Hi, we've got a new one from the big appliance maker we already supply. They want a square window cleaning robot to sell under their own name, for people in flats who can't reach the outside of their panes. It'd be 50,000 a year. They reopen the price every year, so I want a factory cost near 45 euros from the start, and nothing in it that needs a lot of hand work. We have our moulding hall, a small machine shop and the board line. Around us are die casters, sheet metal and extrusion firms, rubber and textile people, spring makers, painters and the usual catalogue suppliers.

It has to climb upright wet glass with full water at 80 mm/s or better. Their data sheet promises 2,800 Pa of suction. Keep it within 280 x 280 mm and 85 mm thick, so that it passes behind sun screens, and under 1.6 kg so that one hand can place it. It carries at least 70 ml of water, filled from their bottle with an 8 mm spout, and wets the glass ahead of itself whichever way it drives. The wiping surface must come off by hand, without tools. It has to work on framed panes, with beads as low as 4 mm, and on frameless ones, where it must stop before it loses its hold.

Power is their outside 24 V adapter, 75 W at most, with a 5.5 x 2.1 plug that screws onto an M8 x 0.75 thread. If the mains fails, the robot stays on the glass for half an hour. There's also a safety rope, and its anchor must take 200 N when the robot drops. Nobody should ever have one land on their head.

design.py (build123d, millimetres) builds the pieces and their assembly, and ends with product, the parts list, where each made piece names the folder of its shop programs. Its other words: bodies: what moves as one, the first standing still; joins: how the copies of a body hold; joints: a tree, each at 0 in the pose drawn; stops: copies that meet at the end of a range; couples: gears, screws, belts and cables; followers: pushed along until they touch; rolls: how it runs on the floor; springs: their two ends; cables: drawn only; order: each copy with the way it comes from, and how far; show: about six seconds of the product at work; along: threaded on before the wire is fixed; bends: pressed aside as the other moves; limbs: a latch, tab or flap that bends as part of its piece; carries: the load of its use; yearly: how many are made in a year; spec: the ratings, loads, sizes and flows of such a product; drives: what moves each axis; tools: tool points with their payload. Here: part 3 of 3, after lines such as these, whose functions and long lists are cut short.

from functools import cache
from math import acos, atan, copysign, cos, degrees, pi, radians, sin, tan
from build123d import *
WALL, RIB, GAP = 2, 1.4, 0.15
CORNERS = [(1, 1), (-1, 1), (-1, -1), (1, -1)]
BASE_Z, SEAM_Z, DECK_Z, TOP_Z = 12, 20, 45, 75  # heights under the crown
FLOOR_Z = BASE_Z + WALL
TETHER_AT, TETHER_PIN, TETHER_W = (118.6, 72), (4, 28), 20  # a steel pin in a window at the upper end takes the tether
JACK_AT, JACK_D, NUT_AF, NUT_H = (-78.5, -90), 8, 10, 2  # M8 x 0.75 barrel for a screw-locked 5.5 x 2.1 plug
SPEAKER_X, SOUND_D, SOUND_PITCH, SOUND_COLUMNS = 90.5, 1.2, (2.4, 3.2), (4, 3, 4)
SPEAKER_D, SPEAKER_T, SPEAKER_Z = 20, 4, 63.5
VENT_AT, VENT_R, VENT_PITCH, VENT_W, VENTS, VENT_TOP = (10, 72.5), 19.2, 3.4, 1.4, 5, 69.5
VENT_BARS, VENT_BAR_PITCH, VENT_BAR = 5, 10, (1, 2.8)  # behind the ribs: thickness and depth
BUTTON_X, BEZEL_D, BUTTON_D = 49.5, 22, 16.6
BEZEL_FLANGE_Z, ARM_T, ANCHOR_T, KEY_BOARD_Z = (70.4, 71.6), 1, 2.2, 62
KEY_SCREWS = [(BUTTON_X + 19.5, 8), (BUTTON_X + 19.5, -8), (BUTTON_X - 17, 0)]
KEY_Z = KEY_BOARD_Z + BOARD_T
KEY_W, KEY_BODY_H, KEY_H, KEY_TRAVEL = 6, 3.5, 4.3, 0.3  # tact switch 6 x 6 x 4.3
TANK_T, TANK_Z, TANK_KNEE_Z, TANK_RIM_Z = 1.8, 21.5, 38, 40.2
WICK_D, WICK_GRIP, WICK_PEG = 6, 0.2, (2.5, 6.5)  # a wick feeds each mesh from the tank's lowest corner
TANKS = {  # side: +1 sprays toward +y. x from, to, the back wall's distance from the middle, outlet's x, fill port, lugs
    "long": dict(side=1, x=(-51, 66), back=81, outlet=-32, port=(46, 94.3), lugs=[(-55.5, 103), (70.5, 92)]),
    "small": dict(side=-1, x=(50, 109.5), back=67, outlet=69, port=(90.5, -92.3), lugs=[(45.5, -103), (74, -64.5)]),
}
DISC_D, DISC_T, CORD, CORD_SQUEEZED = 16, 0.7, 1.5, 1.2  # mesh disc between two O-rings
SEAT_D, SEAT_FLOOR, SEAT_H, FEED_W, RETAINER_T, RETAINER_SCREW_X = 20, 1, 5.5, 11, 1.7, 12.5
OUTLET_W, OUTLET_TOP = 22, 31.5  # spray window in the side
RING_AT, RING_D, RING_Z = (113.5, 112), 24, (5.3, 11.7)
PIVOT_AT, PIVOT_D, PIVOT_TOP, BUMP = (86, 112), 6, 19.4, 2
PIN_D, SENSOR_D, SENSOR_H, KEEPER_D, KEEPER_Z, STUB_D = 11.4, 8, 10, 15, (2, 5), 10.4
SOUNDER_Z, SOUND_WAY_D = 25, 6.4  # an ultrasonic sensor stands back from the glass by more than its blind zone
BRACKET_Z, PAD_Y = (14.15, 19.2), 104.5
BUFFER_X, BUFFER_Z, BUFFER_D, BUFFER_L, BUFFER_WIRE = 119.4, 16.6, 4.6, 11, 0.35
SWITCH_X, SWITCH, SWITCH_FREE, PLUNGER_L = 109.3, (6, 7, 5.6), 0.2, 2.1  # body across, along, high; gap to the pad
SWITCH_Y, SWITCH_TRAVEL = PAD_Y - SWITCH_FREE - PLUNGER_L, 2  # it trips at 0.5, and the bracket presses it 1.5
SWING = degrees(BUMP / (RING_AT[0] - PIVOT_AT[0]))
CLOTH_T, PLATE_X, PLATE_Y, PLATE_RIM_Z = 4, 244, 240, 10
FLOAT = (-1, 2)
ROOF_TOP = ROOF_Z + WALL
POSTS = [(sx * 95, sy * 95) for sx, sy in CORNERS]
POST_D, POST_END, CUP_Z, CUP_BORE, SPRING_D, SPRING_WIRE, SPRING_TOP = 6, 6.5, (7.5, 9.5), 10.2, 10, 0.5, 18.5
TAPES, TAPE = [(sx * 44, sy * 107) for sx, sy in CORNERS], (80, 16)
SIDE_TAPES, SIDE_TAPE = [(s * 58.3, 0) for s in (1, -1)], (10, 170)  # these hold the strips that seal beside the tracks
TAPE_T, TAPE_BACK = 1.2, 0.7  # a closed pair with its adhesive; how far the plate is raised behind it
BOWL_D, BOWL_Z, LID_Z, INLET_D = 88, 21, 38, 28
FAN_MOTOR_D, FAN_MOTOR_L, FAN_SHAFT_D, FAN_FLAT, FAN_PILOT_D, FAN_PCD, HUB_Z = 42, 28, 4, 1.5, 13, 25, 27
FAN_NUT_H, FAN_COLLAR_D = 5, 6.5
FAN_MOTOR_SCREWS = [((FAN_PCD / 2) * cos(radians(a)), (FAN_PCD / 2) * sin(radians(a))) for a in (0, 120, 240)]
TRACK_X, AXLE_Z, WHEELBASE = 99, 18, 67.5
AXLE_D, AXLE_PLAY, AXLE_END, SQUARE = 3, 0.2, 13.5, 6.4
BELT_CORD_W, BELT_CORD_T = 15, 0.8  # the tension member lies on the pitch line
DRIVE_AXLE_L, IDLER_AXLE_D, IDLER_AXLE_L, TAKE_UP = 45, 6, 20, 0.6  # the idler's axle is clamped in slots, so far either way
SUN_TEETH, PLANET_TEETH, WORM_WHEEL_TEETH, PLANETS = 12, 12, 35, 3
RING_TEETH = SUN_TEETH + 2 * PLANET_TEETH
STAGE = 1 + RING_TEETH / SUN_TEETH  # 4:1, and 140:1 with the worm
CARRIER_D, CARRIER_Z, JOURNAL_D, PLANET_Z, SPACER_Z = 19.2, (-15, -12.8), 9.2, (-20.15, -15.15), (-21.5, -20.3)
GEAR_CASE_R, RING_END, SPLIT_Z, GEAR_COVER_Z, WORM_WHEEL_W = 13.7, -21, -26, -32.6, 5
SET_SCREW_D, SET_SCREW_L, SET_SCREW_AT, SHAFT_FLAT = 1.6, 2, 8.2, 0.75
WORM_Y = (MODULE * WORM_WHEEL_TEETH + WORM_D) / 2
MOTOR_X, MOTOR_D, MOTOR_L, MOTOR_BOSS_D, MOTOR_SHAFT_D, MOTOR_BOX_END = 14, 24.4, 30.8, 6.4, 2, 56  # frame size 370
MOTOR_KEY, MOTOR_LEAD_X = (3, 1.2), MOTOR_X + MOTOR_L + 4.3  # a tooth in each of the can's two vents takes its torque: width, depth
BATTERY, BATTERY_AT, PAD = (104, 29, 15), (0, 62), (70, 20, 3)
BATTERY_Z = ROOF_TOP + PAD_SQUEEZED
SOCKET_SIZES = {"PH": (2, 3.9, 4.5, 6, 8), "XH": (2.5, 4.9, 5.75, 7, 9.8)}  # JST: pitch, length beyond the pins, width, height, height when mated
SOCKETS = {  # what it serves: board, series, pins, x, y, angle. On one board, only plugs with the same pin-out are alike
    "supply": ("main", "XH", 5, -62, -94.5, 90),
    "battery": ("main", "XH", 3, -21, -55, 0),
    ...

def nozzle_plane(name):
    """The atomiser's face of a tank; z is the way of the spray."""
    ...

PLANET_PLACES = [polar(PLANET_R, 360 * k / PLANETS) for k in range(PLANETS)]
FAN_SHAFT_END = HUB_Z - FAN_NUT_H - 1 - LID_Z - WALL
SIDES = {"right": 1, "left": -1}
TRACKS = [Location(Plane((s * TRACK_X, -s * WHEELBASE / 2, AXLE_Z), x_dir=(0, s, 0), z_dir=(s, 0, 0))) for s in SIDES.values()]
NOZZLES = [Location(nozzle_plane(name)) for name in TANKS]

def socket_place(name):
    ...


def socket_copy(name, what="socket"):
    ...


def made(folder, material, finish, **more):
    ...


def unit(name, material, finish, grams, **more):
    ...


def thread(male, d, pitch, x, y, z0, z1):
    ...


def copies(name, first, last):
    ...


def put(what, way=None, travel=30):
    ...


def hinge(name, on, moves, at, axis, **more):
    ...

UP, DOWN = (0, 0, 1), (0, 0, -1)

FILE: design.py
WHITE, BLACK, GREY, SMOKE, IVORY = "#f1f1ec plastic", "#26262a plastic", "#c9ccd0 plastic", "#1b1d27 plastic", "#ebe6d8 plastic"
TRACK_MOTOR = "brushed motor 370, 24 V 6 W 7500 rpm, carbon brushes, with Hall encoder and soldered lead"
FAN_MOTOR = ("brushless motor 42 x 28, 11 to 26 V, 55 W at 20000 rpm (reached from 15 V), with ball bearings, speed output, "
             "and a speed controller with 0 to 5 V demand and 2.1 A limit")
BUMP_SWITCH, TACT_SWITCH = "detector switch 6 x 7, 2 mm travel, trips at 0.5 mm, 30 V 0.1 A, self-returning", "tact switch 6 x 6 x 4.3, 3.5 N, 12 V 50 mA"
FASTENER_TAPE, SIDE_FASTENER_TAPE = (f"low-profile hook-and-loop tape {w} wide, moulded micro-hooks, {TAPE_T} thick when closed with its adhesive" for w in (TAPE[1], SIDE_TAPE[0]))
pieces = {
    "Chassis": made("chassis", "ABS", WHITE),
    "Upper shell": made("upper_shell", "ABS", WHITE),
    "Raised cover": made("raised_cover", "ABS", "#f4f2f4 plastic"),
    "Grip": made("grip", "ABS", "#b4bac2 paint"),
    "Button ring": made("button_ring", "PC", "#dedfe2 plastic"),
    "Button": made("button", "PC", "#f0f0f1 plastic"),
    "Long tank tub": made("long_tank_tub", "PC", SMOKE),
    "Long tank lid": made("long_tank_lid", "PC", SMOKE),
    "Small tank tub": made("small_tank_tub", "PC", SMOKE),
    "Small tank lid": made("small_tank_lid", "PC", SMOKE),
    "Fill plug": made("fill_plug", "silicone", "#d5d7da plastic"),
    "Atomiser seat": made("atomiser_seat", "PC", SMOKE),
    "Atomiser retainer": made("atomiser_retainer", "ABS", GREY),
    "Corner bracket": made("corner_bracket", "ABS", GREY),
    "Mirrored corner bracket": made("mirrored_corner_bracket", "ABS", GREY),
    "Corner ring": made("corner_ring", "acetal (POM)", "#e2e2de plastic"),
    "Ring keeper": made("ring_keeper", "ABS", GREY),
    "Buffer spring": made("buffer_spring", "stainless steel 304", "stainless steel"),
    "Floating plate": made("floating_plate", "ABS", GREY),
    "Plate seal": made("plate_seal", "silicone", "#8d9096 plastic"),
    "Plate spring": made("plate_spring", "stainless steel 304", "stainless steel"),
    "Cloth": made("cloth", "fabric", "#9a9ea4 fabric"),
    "Fan gasket": made("fan_gasket", "foam", "black foam"),
    "Port gasket": made("port_gasket", "foam", "black foam"),
    "Long tank gasket": made("long_tank_gasket", "foam", "black foam"),
    "Small tank gasket": made("small_tank_gasket", "foam", "black foam"),
    "Battery pad": made("battery_pad", "foam", "black foam"),
    "Fan bowl": made("fan_bowl", "ABS", BLACK),
    "Fan lid": made("fan_lid", "PA6-GF30", BLACK),
    "Impeller": made("impeller", "PA6-GF30", BLACK),
    "Impeller shroud": made("impeller_shroud", "PA6-GF30", BLACK),
    "Inner shell": made("inner_shell", "PA6-GF30", BLACK),
    "Outer shell": made("outer_shell", "PA6-GF30", BLACK),
    "Motor cover": made("motor_cover", "ABS", BLACK),
    "Worm": made("worm", "brass C360", "brass"),
    "Worm wheel": made("worm_wheel", "acetal (POM)", IVORY),
    "Planet": made("planet", "PA6", IVORY),
    "Carrier": made("carrier", "acetal (POM)", IVORY),
    "Planet spacer": made("planet_spacer", "acetal (POM)", IVORY),
    "Drive wheel": made("drive_wheel", "acetal (POM)", IVORY),
    "Idler": made("idler", "acetal (POM)", IVORY),
    "Wheel cover": made("wheel_cover", "acetal (POM)", IVORY),
    "Belt": made("belt", "rubber EPDM", "black rubber"),
    "Main board": made("main_board", "FR4", "#1f6b3a plastic"),
    "Button board": made("button_board", "FR4", "#1f6b3a plastic"),
    "Pressure board": made("pressure_board", "FR4", "#1f6b3a plastic"),
    **{name: {"bought": "TAPPING 2.9x9.5"} for name in ("Shell screw", "Cover screw", "Tank screw", "Case screw", "Motor cover screw", "Lug screw")},
    **{name: {"bought": "TAPPING 2.2x6.5"} for name in ("Retainer screw", "Board screw")},
    "Fan screw": {"bought": "TAPPING 2.9x13"},
    "Button board screw": {"bought": "TAPPING 2.2x9.5"},
    "Set screw": {"bought": f"ISO4026 M{SET_SCREW_D}x{SET_SCREW_L}"},
    **{name: unit("flanged button head screw M3 x 6 (ISO 7380-2), with locking patch", "stainless steel 304", "stainless steel", 0.6, threads=[thread(True, 3, 0.5, 0, 0, 0, -6)])
       for name in ("Fan motor screw", "Idler screw")},
    "Impeller nut": {"bought": f"ISO10511 M{FAN_SHAFT_D}"},
    "Tether pin": {"bought": f"ISO2338 {TETHER_PIN[0]}x{TETHER_PIN[1]}", "material": "stainless steel 304", "finish": "stainless steel"},
    "Post screw": unit("washer-head screw for plastics 2.9 x 9.5, head 9", "stainless steel 304", "stainless steel", 0.9, threads=[thread(True, 2.9, -1.3, 0, 0, 0, -9.5)]),
    "Pivot screw": unit("washer-head screw for plastics 2.9 x 6.5, head 8.5", "stainless steel 304", "stainless steel", 0.7, threads=[thread(True, 2.9, -1.3, 0, 0, 0, -6.5)]),
    "Drive axle": {"bought": f"ISO2338 {AXLE_D}x{DRIVE_AXLE_L}"},
    "Idler axle": unit(f"round spacer {IDLER_AXLE_D} x {IDLER_AXLE_L}, tapped M3 through", "stainless steel 303", "stainless steel", 3.5, threads=[thread(False, 3, 0.5, 0, 0, 0, IDLER_AXLE_L)]),
    "Worm bearing inner ring": {"bought": "BEARING 683"},
    "Worm bearing outer ring": {"bought": "BEARING 683"},
    "Belt cord": unit(f"endless woven aramid tape {BELT_CORD_W} x {BELT_CORD_T}, dipped for bonding to rubber", "fabric", "#c9b45a fabric", 2.5),
    **{f"{name} wick": unit(f"polyester fibre wick {WICK_D} mm, cut to length", "felt", "white felt", grams) for name, grams in (("Long", 0.3), ("Small", 0.4))},
    "Atomiser seal": {"bought": "ORING 13x1.5", "material": "silicone"},
    "Atomiser disc": unit("piezo mesh atomiser disc 16 mm, 110 kHz, 1.5 W", "stainless steel 316", "stainless steel", 0.6),
    "Track motor": unit(TRACK_MOTOR, "steel DC01", "zinc steel", 58),
    "Track motor shaft": unit(TRACK_MOTOR, "stainless steel 420", "stainless steel", 2.5),
    "Fan motor": unit(FAN_MOTOR, "steel DC01", "zinc steel", 160, threads=[thread(False, 3, 0.5, x, y, 0, 6) for x, y in FAN_MOTOR_SCREWS]),
    "Fan motor shaft": unit(FAN_MOTOR, "stainless steel 420", "stainless steel", 5, threads=[thread(True, FAN_SHAFT_D, 0.7, 0, 0, FAN_SHAFT_END, FAN_SHAFT_END + FAN_NUT_H + 2.5)]),
    "Battery": unit("lithium-ion pack 4S 14500, 14.8 V 800 mAh, with protection board, 3 A fuse and thermistor", "PVC", "#1f62c8 plastic", 80),
    "DC jack": unit("DC socket 5.5 x 2.1, 24 V 5 A, threaded barrel M8 x 0.75", "brass C360", "nickel", 3.5, threads=[thread(True, JACK_D, 0.75, 0, 0, WALL + NUT_H + 3.5, 0)]),
    "Jack nut": unit("panel nut M8 x 0.75, 10 across flats", "brass C360", "nickel", 0.6, threads=[thread(False, JACK_D, 0.75, 0, 0, 0, NUT_H)]),
    "Speaker": unit("speaker 20 mm, 8 ohm 0.5 W", "ABS", BLACK, 2.5),
    "Ultrasonic sensor": unit("ultrasonic sensor 8 x 10, 400 kHz, range 20 to 60 mm, 3.3 V, with switching output", "aluminium 6061-T6", "aluminium", 1.5),
    "Photoelectric sensor": unit("reflective photoelectric sensor 8 x 10, 3.3 V, with switching output", "PC", BLACK, 1),
    "Bump switch": unit(BUMP_SWITCH, "PA6", BLACK, 0.4),
    "Bump switch plunger": unit(BUMP_SWITCH, "acetal (POM)", "#c0281e plastic", 0.05),
    "Tact switch": unit(TACT_SWITCH, "PA6", BLACK, 0.25),
    "Tact switch plunger": unit(TACT_SWITCH, "PA6", BLACK, 0.05),
    "Hook tape": unit(FASTENER_TAPE, "fabric", "black fabric", 0.5),
    "Loop tape": unit(FASTENER_TAPE, "fabric", "black fabric", 0.4),
    "Side hook tape": unit(SIDE_FASTENER_TAPE, "fabric", "black fabric", 0.6),
    "Side loop tape": unit(SIDE_FASTENER_TAPE, "fabric", "black fabric", 0.5),
    **{f"{series}{pins} {what}": unit(f"JST {series} {kind}, {pins} way", "PA6", IVORY, 0.07 * pins)
       for _, series, pins, *_ in SOCKETS.values() for what, kind in (("socket", "top-entry header"), ("plug", "keyed crimp housing"))},
}

BOARD_COPIES = {"main": "Main board-1", "key": "Button board-1", "gauge": "Pressure board-1"}
HOOKS, LOOPS = copies("Hook tape", 1, 4) + copies("Side hook tape", 1, 2), copies("Loop tape", 1, 4) + copies("Side loop tape", 1, 2)
bodies = {
    "frame": ["Chassis-1"],
    "plate": ["Floating plate-1", "Plate seal-1", "Cloth-1", *HOOKS, *LOOPS],
    "impeller": ["Impeller-1", "Impeller shroud-1", "Impeller nut-1", "Fan motor shaft-1"],
    "key": ["Tact switch plunger-1"],
}
joints = [
    hinge("fan", "frame", "impeller", (0, 0, LID_Z), UP),
    {"name": "float", "type": "slide", "on": "frame", "moves": "plate", "at": [0, 0, CUP_Z[1]], "axis": UP, "range": FLOAT, "lifted": True, "holds_by": "load"},
    {"name": "key", "type": "slide", "on": "frame", "moves": "key", "at": [BUTTON_X, 0, KEY_Z + KEY_BODY_H], "axis": DOWN, "range": [0, KEY_TRAVEL]},
]
stops = [
    {"joint": "float", "at": FLOAT[0], "between": ["Floating plate-1", "Post screw-1"]},
    {"joint": "float", "at": FLOAT[1], "between": ["Floating plate-1", "Chassis-1"]},
]
joins = [  # the welds are ultrasonic; their ridges and shear steps are drawn as moulded, sunk into the piece that they melt with
    ["Button ring-1", "Raised cover-1", "glue"],
    ["Speaker-1", "Raised cover-1", "glue"],
    ["Tact switch-1", "Button board-1", "solder"],
    ["Long tank lid-1", "Long tank tub-1", "weld"],
    ["Small tank lid-1", "Small tank tub-1", "weld"],
    ["Atomiser seat-1", "Long tank tub-1", "weld"],
    ["Atomiser seat-2", "Small tank tub-1", "weld"],
    ["Long wick-1", "Atomiser seat-1", "press"],
    ["Small wick-1", "Atomiser seat-2", "press"],
    ["Long tank gasket-1", "Long tank lid-1", "glue"],
    ["Small tank gasket-1", "Small tank lid-1", "glue"],
    ["Fill plug-1", "Long tank lid-1", "snap"],
    ["Fill plug-2", "Small tank lid-1", "snap"],
    ["Impeller shroud-1", "Impeller-1", "weld"],
    *[[screw, "Fan motor-1", "glue"] for screw in copies("Fan motor screw", 1, 3)],  # the screws' dry locking patch
    ["Plate seal-1", "Floating plate-1", "press"],
    ["Battery pad-1", "Chassis-1", "glue"],
    ["Battery pad-2", "Battery-1", "glue"],
    ["Port gasket-1", "Chassis-1", "glue"],
    *[[hook, "Floating plate-1", "glue"] for hook in HOOKS],
    *[[loop, "Cloth-1", "sew"] for loop in LOOPS],
    *[[socket_copy(name), BOARD_COPIES[row[0]], "solder"] for name, row in SOCKETS.items()],
    *[[socket_copy(name, "plug"), socket_copy(name), "press"] for name in SOCKETS],
]
springs = [{"copy": f"Plate spring-{k}", "from": ["frame", [x, y, SPRING_TOP]], "to": ["plate", [x, y, CUP_Z[1]]]} for k, (x, y) in enumerate(POSTS, 1)]
followers = [{"joint": "key", "between": ["Tact switch plunger-1", "button"], "toward": -1}]
couples, wheels = [], []
# Fan: at 20000 rpm the tips run at 80 m/s. With 3 l/s through the cloth and 1.7 l/s back through the eye, the wheel's static rise is
# 3480 Pa, and 2800 Pa after a fifth is lost. That takes 30 W at the shaft and 40 W from the supply; the 50 W of its current limit are for greater leaks.
drives = [{"joint": "fan", "by": ["Fan motor-1", "Fan motor shaft-1"], "rated": 0.02, "peak": 0.05, "speed": 20000 * 6}]
order = [put("Chassis-1")]

# Gears and plain bearings are packed with PTFE grease for plastics. The robot weighs 14.5 N with full tanks; the plate's springs give 4 N.
#   On mains    2800 Pa, 78 N: tracks 62, cloth 16. Climbing needs 22.4 N (cloth's friction 0.5); on wet glass (0.4) the belts grip with 25
#   On battery  76% of the speed, 17.5 W, 1620 Pa, 45 N: tracks 34, cloth 11. Wet glass holds 18 N, and the wheelbase 1.2 N m against 0.5
for n, ((side, s), place) in enumerate(zip(SIDES.items(), TRACKS), 1):
    out, inward, ahead = (s, 0, 0), (-s, 0, 0), (0, s, 0)
    spot = lambda x=0, y=0, z=0: (place * Pos(x, y, z)).position
    track, planets, covers = f"{side} track", copies("Planet", 3 * n - 2, 3 * n), copies("Wheel cover", 4 * n - 3, 4 * n)
    bodies |= {
        f"{side} drive wheel": [f"Drive wheel-{n}", *covers[::2], f"Carrier-{n}", f"Planet spacer-{n}"],
        f"{side} idler": [f"Idler-{n}", *covers[1::2]],
        f"{side} sun": [f"Worm wheel-{n}"],
        f"{side} worm": [f"Worm-{n}", f"Set screw-{n}", f"Track motor shaft-{n}", f"Worm bearing inner ring-{n}"],
        **{f"{side} planet {k}": [planet] for k, planet in enumerate(planets, 1)},
    }
    joints += [
        hinge(track, "frame", f"{side} drive wheel", spot(), out),
        hinge(f"{side} idler", "frame", f"{side} idler", spot(WHEELBASE), out),
        hinge(f"{side} sun", "frame", f"{side} sun", spot(z=SPLIT_Z), out),
        hinge(f"{side} worm", "frame", f"{side} worm", spot(MOTOR_X, WORM_Y, SPLIT_Z), ahead),
        *[hinge(f"{side} planet {k}", f"{side} drive wheel", f"{side} planet {k}", spot(x, y, sum(PLANET_Z) / 2), out) for k, (x, y) in enumerate(PLANET_PLACES, 1)],
    ]
    couples += [
        {"follows": f"{side} idler", "drive": track, "between": [f"Idler-{n}", f"Drive wheel-{n}"], "belt": f"Belt-{n}"},
        *[{"follows": f"{side} planet {k}", "drive": track, "ratio": -RING_TEETH / PLANET_TEETH, "between": [planet, f"Inner shell-{n}"], "planet": True} for k, planet in enumerate(planets, 1)],
        {"follows": f"{side} sun", "drive": track, "ratio": STAGE, "between": [f"Worm wheel-{n}", planets[0]], "planet": True},
        {"follows": f"{side} worm", "drive": f"{side} sun", "ratio": WORM_WHEEL_TEETH, "between": [f"Worm-{n}", f"Worm wheel-{n}"]},
    ]
    wheels += [[track, f"Drive wheel-{n}", *covers[::2]], [f"{side} idler", f"Idler-{n}", *covers[1::2]]]
    drives.append({"joint": track, "by": [f"Track motor-{n}", f"Track motor shaft-{n}"], "rated": 0.28, "peak": 0.28, "speed": 320})  # held there by the bridges' current limit
    joins += [
        *[[cover, wheel, "weld"] for cover, wheel in zip(covers, 2 * [f"Drive wheel-{n}", f"Idler-{n}"])],  # a worn belt comes off once the wheels are off their axles
        [f"Belt-{n}", f"Belt cord-{n}", "overmould"],
        [f"Worm bearing inner ring-{n}", f"Worm-{n}", "press"],
        [f"Planet spacer-{n}", f"Carrier-{n}", "weld"],
        [f"Set screw-{n}", f"Worm-{n}", "glue"],  # thread locker
    ]
    order += [
        {"group": f"{side} worm", "steps": [put(f"Worm-{n}"), put([f"Worm bearing {ring} ring-{n}" for ring in ("inner", "outer")], (0, -s, 0), 10)]},
        {"group": f"{side} motor", "steps": [put([f"Track motor-{n}", f"Track motor shaft-{n}"]), put(f"@{side} worm", (0, -s, 0), 15), put(f"Set screw-{n}", DOWN, 10)]},
        {"group": f"{side} planets", "steps": [put(f"Carrier-{n}"), put(planets, inward), put(f"Planet spacer-{n}", inward)]},
        {"group": f"{side} belt", "steps": [put(f"Belt cord-{n}"), {**put(f"Belt-{n}"), "in_place": "poured"}]},
        {"group": f"{side} wheels", "steps": [put([f"Drive wheel-{n}", f"Idler-{n}"]), put(covers[2:], inward), put(f"@{side} belt", out), put(covers[:2], out)]},
        {"group": track, "steps": [
            put(f"Inner shell-{n}"), put(f"@{side} planets", inward, 45), put(f"Idler axle-{n}", out, 35), put(f"Idler screw-{2 * n - 1}", inward), put(f"@{side} wheels", out),
            put(f"Outer shell-{n}", out), put(copies("Case screw", 2 * n - 1, 2 * n), out), put(f"Drive axle-{n}", inward, 50),
            put(f"Idler screw-{2 * n}", out),  # a jig pulls the idler out with 20 N while both its screws are tightened
            put(f"Worm wheel-{n}", inward), put(f"@{side} motor", inward), put(f"Motor cover-{n}", inward), put(copies("Motor cover screw", 3 * n - 2, 3 * n), inward)]},
        put(f"@{track}", UP, 45),
        put(copies("Lug screw", 4 * n - 3, 4 * n), UP),
    ]

# Corner units: a frame pushes the ring in by 2 mm, and the bracket trips its switch
BRACKETS = ["Corner bracket-1", "Mirrored corner bracket-1", "Corner bracket-2", "Mirrored corner bracket-2"]
SENSORS = ["Ultrasonic sensor-1", "Photoelectric sensor-1", "Ultrasonic sensor-2", "Photoelectric sensor-2"]
for n, ((sx, sy), bracket, sensor) in enumerate(zip(CORNERS, BRACKETS, SENSORS), 1):
    bodies |= {f"bracket {n}": [bracket, sensor, f"Ring keeper-{n}"], f"ring {n}": [f"Corner ring-{n}"], f"plunger {n}": [f"Bump switch plunger-{n}"]}
    joints += [
        hinge(f"bump {n}", "frame", f"bracket {n}", (sx * PIVOT_AT[0], sy * PIVOT_AT[1], sum(BRACKET_Z) / 2), (0, 0, -sx * sy), range=[0, round(SWING, 1)]),
        hinge(f"ring {n}", f"bracket {n}", f"ring {n}", (sx * RING_AT[0], sy * RING_AT[1], sum(RING_Z) / 2), UP),
        {"name": f"switch {n}", "type": "slide", "on": "frame", "moves": f"plunger {n}", "at": [sx * SWITCH_X, sy * SWITCH_Y, FLOOR_Z + SWITCH[2] / 2], "axis": [0, -sy, 0], "range": [0, SWITCH_TRAVEL]},
    ]
    stops += [{"joint": f"bump {n}", "at": at, "between": [bracket, "Chassis-1"]} for at in (0, round(SWING, 1))]
    followers.append({"joint": f"switch {n}", "between": [f"Bump switch plunger-{n}", bracket], "toward": -1})
    springs.append({"copy": f"Buffer spring-{n}", "from": ["frame", [sx * BUFFER_X, sy * (PAD_Y - BUFFER_L), BUFFER_Z]], "to": [f"bracket {n}", [sx * BUFFER_X, sy * PAD_Y, BUFFER_Z]]})
    joins += [[f"Ring keeper-{n}", bracket, "glue"], [sensor, bracket, "glue"], [f"Bump switch-{n}", "Chassis-1", "glue"]]
    order += [
        put([f"Bump switch-{n}", f"Bump switch plunger-{n}"], UP),
        {"group": f"corner {n}", "steps": [put(bracket), put(f"Buffer spring-{n}", (0, -sy, 0), 10)]},
        put(f"@corner {n}", UP), put(f"Pivot screw-{n}", UP), put(f"Corner ring-{n}", DOWN), put(f"Ring keeper-{n}", DOWN), put(sensor, UP),
    ]

for n, name in enumerate(TANKS, 1):
    spray, tank = nozzle_plane(name).z_dir, f"{name.title()} tank"
    order += [
        {"group": tank, "steps": [
            put(f"{tank} tub-1"), put(f"Atomiser seat-{n}", spray), {**put(f"{name.title()} wick-1"), "in_place": "threaded"}, put(f"{tank} lid-1", UP), put(f"{tank} gasket-1", UP),
            put(f"Atomiser seal-{2 * n - 1}", spray), put(f"Atomiser disc-{n}", spray), put(f"Atomiser seal-{2 * n}", spray),
            put(f"Atomiser retainer-{n}", spray), put(copies("Retainer screw", 2 * n - 1, 2 * n), spray), put(f"Fill plug-{n}", UP)]},
        put(f"@{tank}", UP, 40), put(copies("Tank screw", 2 * n - 1, 2 * n), UP),
    ]

on_board = lambda board, what: [socket_copy(name, what) for name, row in SOCKETS.items() if row[0] == board]
TOP_PLUGS = [socket_copy(name, "plug") for name in ("supply", "panel")]  # on the leads that come from the top
order += [
    {"group": "wheel of the fan", "steps": [put("Impeller-1"), put("Impeller shroud-1", DOWN)]},  # then spun, and its ring trimmed to grade G6.3
    {"group": "fan", "steps": [put("Fan lid-1"), put(["Fan motor-1", "Fan motor shaft-1"], UP), put(copies("Fan motor screw", 1, 3), DOWN), put("@wheel of the fan", DOWN), put("Impeller nut-1", DOWN)]},
    put("Fan gasket-1", UP), put("Fan bowl-1", UP), put("@fan", UP), put(copies("Fan screw", 1, 4), UP),
    put("Battery pad-1", UP), put("Battery-1", UP), put("Battery pad-2", UP), put("Port gasket-1", UP),
    {"group": "main board", "steps": [put("Main board-1"), put(on_board("main", "socket"), UP)]},
    {"group": "pressure board", "steps": [put("Pressure board-1"), put(on_board("gauge", "socket"), UP)]},
    put("@main board", UP), put("@pressure board", UP), put(copies("Board screw", 1, 6), UP),
    put([plug for plug in on_board("main", "plug") + on_board("gauge", "plug") if plug not in TOP_PLUGS], UP),
    {"group": "button board", "steps": [put("Button board-1"), put(["Tact switch-1", "Tact switch plunger-1"], UP), put(on_board("key", "socket"), DOWN)]},
    {"group": "cover", "steps": [
        put("Raised cover-1"), put("Button ring-1", DOWN), put("Speaker-1", DOWN), put("Button-1", DOWN), put("@button board", DOWN),
        put(copies("Button board screw", 1, 3), DOWN), put(on_board("key", "plug"), DOWN)]},
    {"group": "top", "steps": [
        put("Upper shell-1"), put("DC jack-1", DOWN), put("Jack nut-1", UP), put("@cover", UP), put(copies("Grip", 1, 2), UP, 40), put(copies("Cover screw", 1, 8), DOWN)]},
    put(TOP_PLUGS, UP),  # the finished top stands on its edge beside the main board; both leads are long enough for that
    put("Tether pin-1", UP), put("@top", UP, 60), put(copies("Shell screw", 1, 8), DOWN, 45),
    {"group": "plate", "steps": [put("Floating plate-1"), put("Plate seal-1", UP)]},
    put(copies("Plate spring", 1, 4), DOWN), put("@plate", DOWN), put(copies("Post screw", 1, 4), DOWN),
    put(HOOKS + LOOPS, DOWN), put("Cloth-1", DOWN),
]

# Electrics. The outside adapter is left out: the supply begins at the jack.
#   VIN   24 V 2.9 A    jack -> "supply" lead (4 x 0.35 mm2, two pins a pole) -> 4 A fuse -> diode -> VBUS; it also feeds the charger,
#                       which gives 0.3 A up to 16.8 V, ends the charge after 3.5 h, and waits while the tracks run, and by itself while the pack is hot or cold
#   VBAT  14.8 V 1.25 A battery with protection -> "battery" lead (2 x 0.35 mm2 and thermistor) -> transistor -> diode -> VBUS when VIN
#                       fails. VBUS itself holds that transistor on. 18.3 W take 9.5 of its 11.8 Wh in 31 minutes;
#                       a gauge chip measures what it holds, and the controller refuses to start on less than those 9.5 Wh
#   VBUS  24 V 2.9 A    fan 1.7 A and 2.1 at most, two track motors 0.31 A each at their bridges' limit; one atomiser at a time,
#                       0.07 A, behind a resettable fuse
#   +3V3  3.3 V 0.6 A   step-down converter -> controller with radio, inertial sensor, both small boards; behind a resettable fuse, the
#                       encoders and edge sensors
#   Fan: its own driver, with speed demand and speed output, on the "fan" lead. Resistors set the demand, full on mains and 76% on
#   battery; the controller can only lower it, so the robot holds on if the controller or its rail dies. Track motors: one DRV8871 each;
#   motor and encoder share a six-way plug. The worms hold the tracks, so there are no brakes. Each corner's sensor and switch share a
#   five-way plug. Atomisers: one transistor, coil and clamp each. Pressure sensors: I2C on the "gauge" lead. Button, lamps and speaker:
#   the "panel" lead. The button puts both bridges and both atomisers to rest; only a long press stops the fan and lets go of the
#   battery, or the robot would fall. All three boards are varnished against the damp exhaust.
def lead(d, colour, corners, shift=(0, 0, 0), start="frame"):
    """A cable along straight runs between the corners, bent at nearly four diameters; the shift lays it beside its neighbours."""
    corners, shift = [Vector(c) for c in corners], Vector(shift)
    ways = [(b - a).normalized() for a, b in zip(corners, corners[1:])]
    across = lambda way: shift - way * shift.dot(way)
    through = [(corners[0] + across(ways[0]), ways[0])]
    for corner, before, after in zip(corners[1:], ways, ways[1:]):
        back = 3.7 * d * tan(radians(before.get_angle(after)) / 2)
        through += [(corner + shift - before * back, before), (corner + shift + after * back, after)]
    through.append((corners[-1] + across(ways[-1]), ways[-1]))
    return {"d": d, "finish": f"{colour} plastic", "through": [[start if k == 0 else "frame", [round(v, 2) for v in at], [round(v, 3) for v in way]] for k, (at, way) in enumerate(through)]}


def twin(d, corners, across=(0.6, 0.6, 0), start="frame"):
    return [lead(d, colour, corners, Vector(across) * d * s, start) for colour, s in (("red", 1), ("black", -1))]


def loom(corners, start="frame"):
    """Two supply cores beside a thin sheathed cable that holds the signals."""
    return [lead(0.9, "red", corners, (1, 1, 0.6), start), lead(0.9, "black", corners, (-1, -1, 0.6), start), lead(1.4, "grey", corners, (0, 0, -0.3), start)]


def into(name, z, pin=0):
    """The last two corners of a lead that comes level at z and turns into a plug, so far along its row of pins."""
    mouth = (socket_place(name) * Pos(pin, 0, SOCKET_SIZES[SOCKETS[name][1]][4])).position
    return [(mouth.X, mouth.Y, z), mouth]


def from_motor(track, z):
    mouth = (track * Pos(MOTOR_LEAD_X, WORM_Y + MOTOR_D / 2 - 2, SPLIT_Z)).position
    return [mouth, (mouth.X, mouth.Y, z)]


def from_disc(nozzle):
    return [(nozzle * Pos(0, DISC_D / 2 + run, SEAT_FLOOR + CORD_SQUEEZED + DISC_T / 2)).position for run in (0, 6)]


def corner_leads(n, sensor_way, sensor_z, switch_way, switch_z):
    sx, sy = CORNERS[n - 1]
    x, y, back = sx * RING_AT[0], sy * RING_AT[1], sy * (SWITCH_Y - SWITCH[1])
    face, level = (SOUNDER_Z, 41) if n % 2 else (KEEPER_Z[0] + 1, 28)
    sensor = loom([(x, y, face + SENSOR_H), (x, y, level), *sensor_way, *into(f"corner {n}", sensor_z, -1)], f"bracket {n}")
    return [*sensor, *twin(0.7, [(sx * SWITCH_X, back, 18.3), (sx * SWITCH_X, back - sy * 8, 18.3), *switch_way, *into(f"corner {n}", switch_z, 3.5)])]


UNDER_TANK = (ROOF_TOP + TANK_Z) / 2
battery_end = (BATTERY_AT[0] - BATTERY[0] / 2, BATTERY_AT[1], BATTERY_Z + 10)
battery_way = [(-60, BATTERY_AT[1], BATTERY_Z + 10), (-59, 44, 33), (-52, 33, 33), (-52, -32, 33), (-42, -47, 36.5), (-33, -49, 39.5)]
fan_way = lambda x: [(x, -(FAN_MOTOR_D ** 2 / 4 - x * x) ** 0.5, 62), (x, -35, 62), (x, -35, 45), *into("fan", 45, x - SOCKETS["fan"][3])]
cables = [
    *[lead(1.2, colour, [(JACK_AT[0] - 1.2, JACK_AT[1] + s * 2, 32 + 1.3 * k), (-118 - 1.5 * s, JACK_AT[1] + s * 2, 32 + 1.3 * k), (-118 - 1.5 * s, -103 - 1.5 * s, 32 + 1.3 * k),
                         (-100, -103 - 1.5 * s, 32 + 1.3 * k), (-85, -97.5 - s, 38.8 + 1.3 * k), (-73, -97.5 - s, 38.8 + 1.3 * k), *into("supply", 38.8 + 1.3 * k, -s * (2.5 + 2.5 * k))])
      for colour, s in (("red", 1), ("black", -1)) for k in (0, 1)],  # 110 long: slack to stand the top on its edge
    *twin(1.3, [battery_end, *battery_way, *into("battery", 39.5)], (0.9, 0.6, 0)),
    lead(0.8, "white", [(*battery_end[:2], battery_end[2] + 1.6), *[(x, y, z + 1.6) for x, y, z in battery_way], *into("battery", 41.1)]),
    *[lead(d, colour, fan_way(SOCKETS["fan"][3] + pin)) for d, colour, pin in ((1.5, "red", -3.75), (1.5, "black", -1.25), (1, "yellow", 1.25), (1, "blue", 3.75))],
    *loom([*from_motor(TRACKS[0], 54), (73, -26, 54), (54, -37, 40), *into("right motor", 40)]),
    *loom([*from_motor(TRACKS[1], 54), (-57, -27, 54), (-46, -40, 41), *into("left motor", 41)]),
    *loom([*into("panel end", 45.5)[::-1], (47, 34, 45.5), (28, 34, 45.5), (28, -24, 45.5), (9, -40, 45.5), *into("panel", 45.5)]),  # 180 long, in a loop beside the fan's motor
    *loom([*into("gauge end", 41.8)[::-1], *into("gauge", 41.8)]),
    *twin(0.8, [(SPEAKER_X - 4, 0, SPEAKER_Z - SPEAKER_T), (SPEAKER_X - 4, 0, 49.5), *into("speaker", 49.5)], (0, 1.2, 0)),
    *twin(0.8, [*from_disc(NOZZLES[0]), (-46, 99.8, 17.5), (-62, 92, 21), (-64, 52, 21), (-55.5, 32, 21), (-55.5, -38, 21), (-60, -46, 35.5), *into("long spray", 35.5)], (0.7, 0, 0.4)),
    *twin(0.8, [*from_disc(NOZZLES[1]), (60, -98, 17.5), (52, -95, UNDER_TANK), (37, -95, UNDER_TANK), (37, -95, 35), (22, -108, 35), *into("small spray", 35)], (0.7, 0, 0.4)),
    *corner_leads(1, [(102, 97, 41), (80, 70, 28), (60, 50, 28), (52, 25, 28), (52, -28, 28), (49, -46, 37), (34, -70, 38.5)], 38.5, [(80, 66, 24), (62, 48, 24), (54, 24, 24), (54, -32, 24), (52, -48, 34.5), (38, -54, 34.5), (32, -78, 35)], 35),
    *corner_leads(2, [(-80, 72, 28), (-62, 52, 26), (-52, 25, 26), (-52, -28, 26), (-53.5, -42, 38.5)], 38.5, [(-80, 68, 24), (-64, 52, 23), (-52.5, 34, 23.5), (-52.5, -32, 23.5), (-47.5, -45, 35)], 35),
    *corner_leads(3, [(-111, -92, 41), (-98, -79, 38.5), (-80, -80, 38.5)], 38.5, [(-96, -72, 22), (-74, -76, 35)], 35),
    *corner_leads(4, [(113.5, -97, 28), (113.5, -82, UNDER_TANK), (38, -85, UNDER_TANK), (38, -88, 38.5)], 38.5, [(102, -86, UNDER_TANK), (34, -88.5, UNDER_TANK), (33, -92, 35)], 35),
]

product = {
    "name": "Window cleaning robot",
    "yearly": 50000,
    "pieces": pieces,
    "bodies": bodies,
    "joins": joins,
    "joints": joints,
    "stops": stops,
    "couples": couples,
    "followers": followers,
    "springs": springs,
    "bends": [["Plate seal-1", "Chassis-1"]],
    "limbs": [{"name": "button", "of": "Button-1", "box": [[BUTTON_X - 10, -11, KEY_Z], [KEY_SCREWS[0][0] - 4, 11, TOP_Z + 1]],
               "at": [KEY_SCREWS[0][0] - 4, 0, KEY_Z + ANCHOR_T - ARM_T / 2], "axis": [0, -1, 0], "range": [0, 1.1]}],
    "drives": drives,
    # It rolls on the belts, which lie round these wheels, and steers by running them at different speeds
    "rolls": {"along": [0, 1, 0], "wheels": wheels},
    "tools": [{"on": "Cloth-1", "at": [0, 0, 0], "payload_kg": 0.085}],
    "cables": cables,
    "order": order,
    "show": [
        {"move": {"button": 1}, "seconds": 0.3},
        {"move": {"button": 0, "fan": 720}, "seconds": 0.7},
        {"move": {"roll": 200, "fan": 2880}, "seconds": 2, "steady": True},
        {"move": {"bump 1": 4, "bump 2": 4, "fan": 3240}, "seconds": 0.4},
        {"move": {"bump 1": 0, "bump 2": 0, "fan": 3600}, "seconds": 0.4},
        {"move": {"roll": 0, "fan": 5760}, "seconds": 2, "steady": True},
    ],
    "carries": [{"on": ["Chassis-1"], "newtons": 78}],  # 2800 Pa on 279 cm2; the plate takes a part of it
    "spec": {
        "size": [250, 250, 75], "grams": 1360, "volts": 24, "watts": 75, "run_hours": 0.5,
        "loads": [{"on": "Tether pin-1", "newtons": 200, "way": [1, 0, 0], "at": [*TETHER_AT, (SEAM_Z + OUTLET_TOP) / 2]}],  # a fall caught at 14 g
        "flows": [{"of": "air", "bar": 0.028, "in": [0, 0, CLOTH_T + 1], "out": [VENT_BAR_PITCH / 2, -46, VENT_AT[1] - VENT_R]}],
    },
}
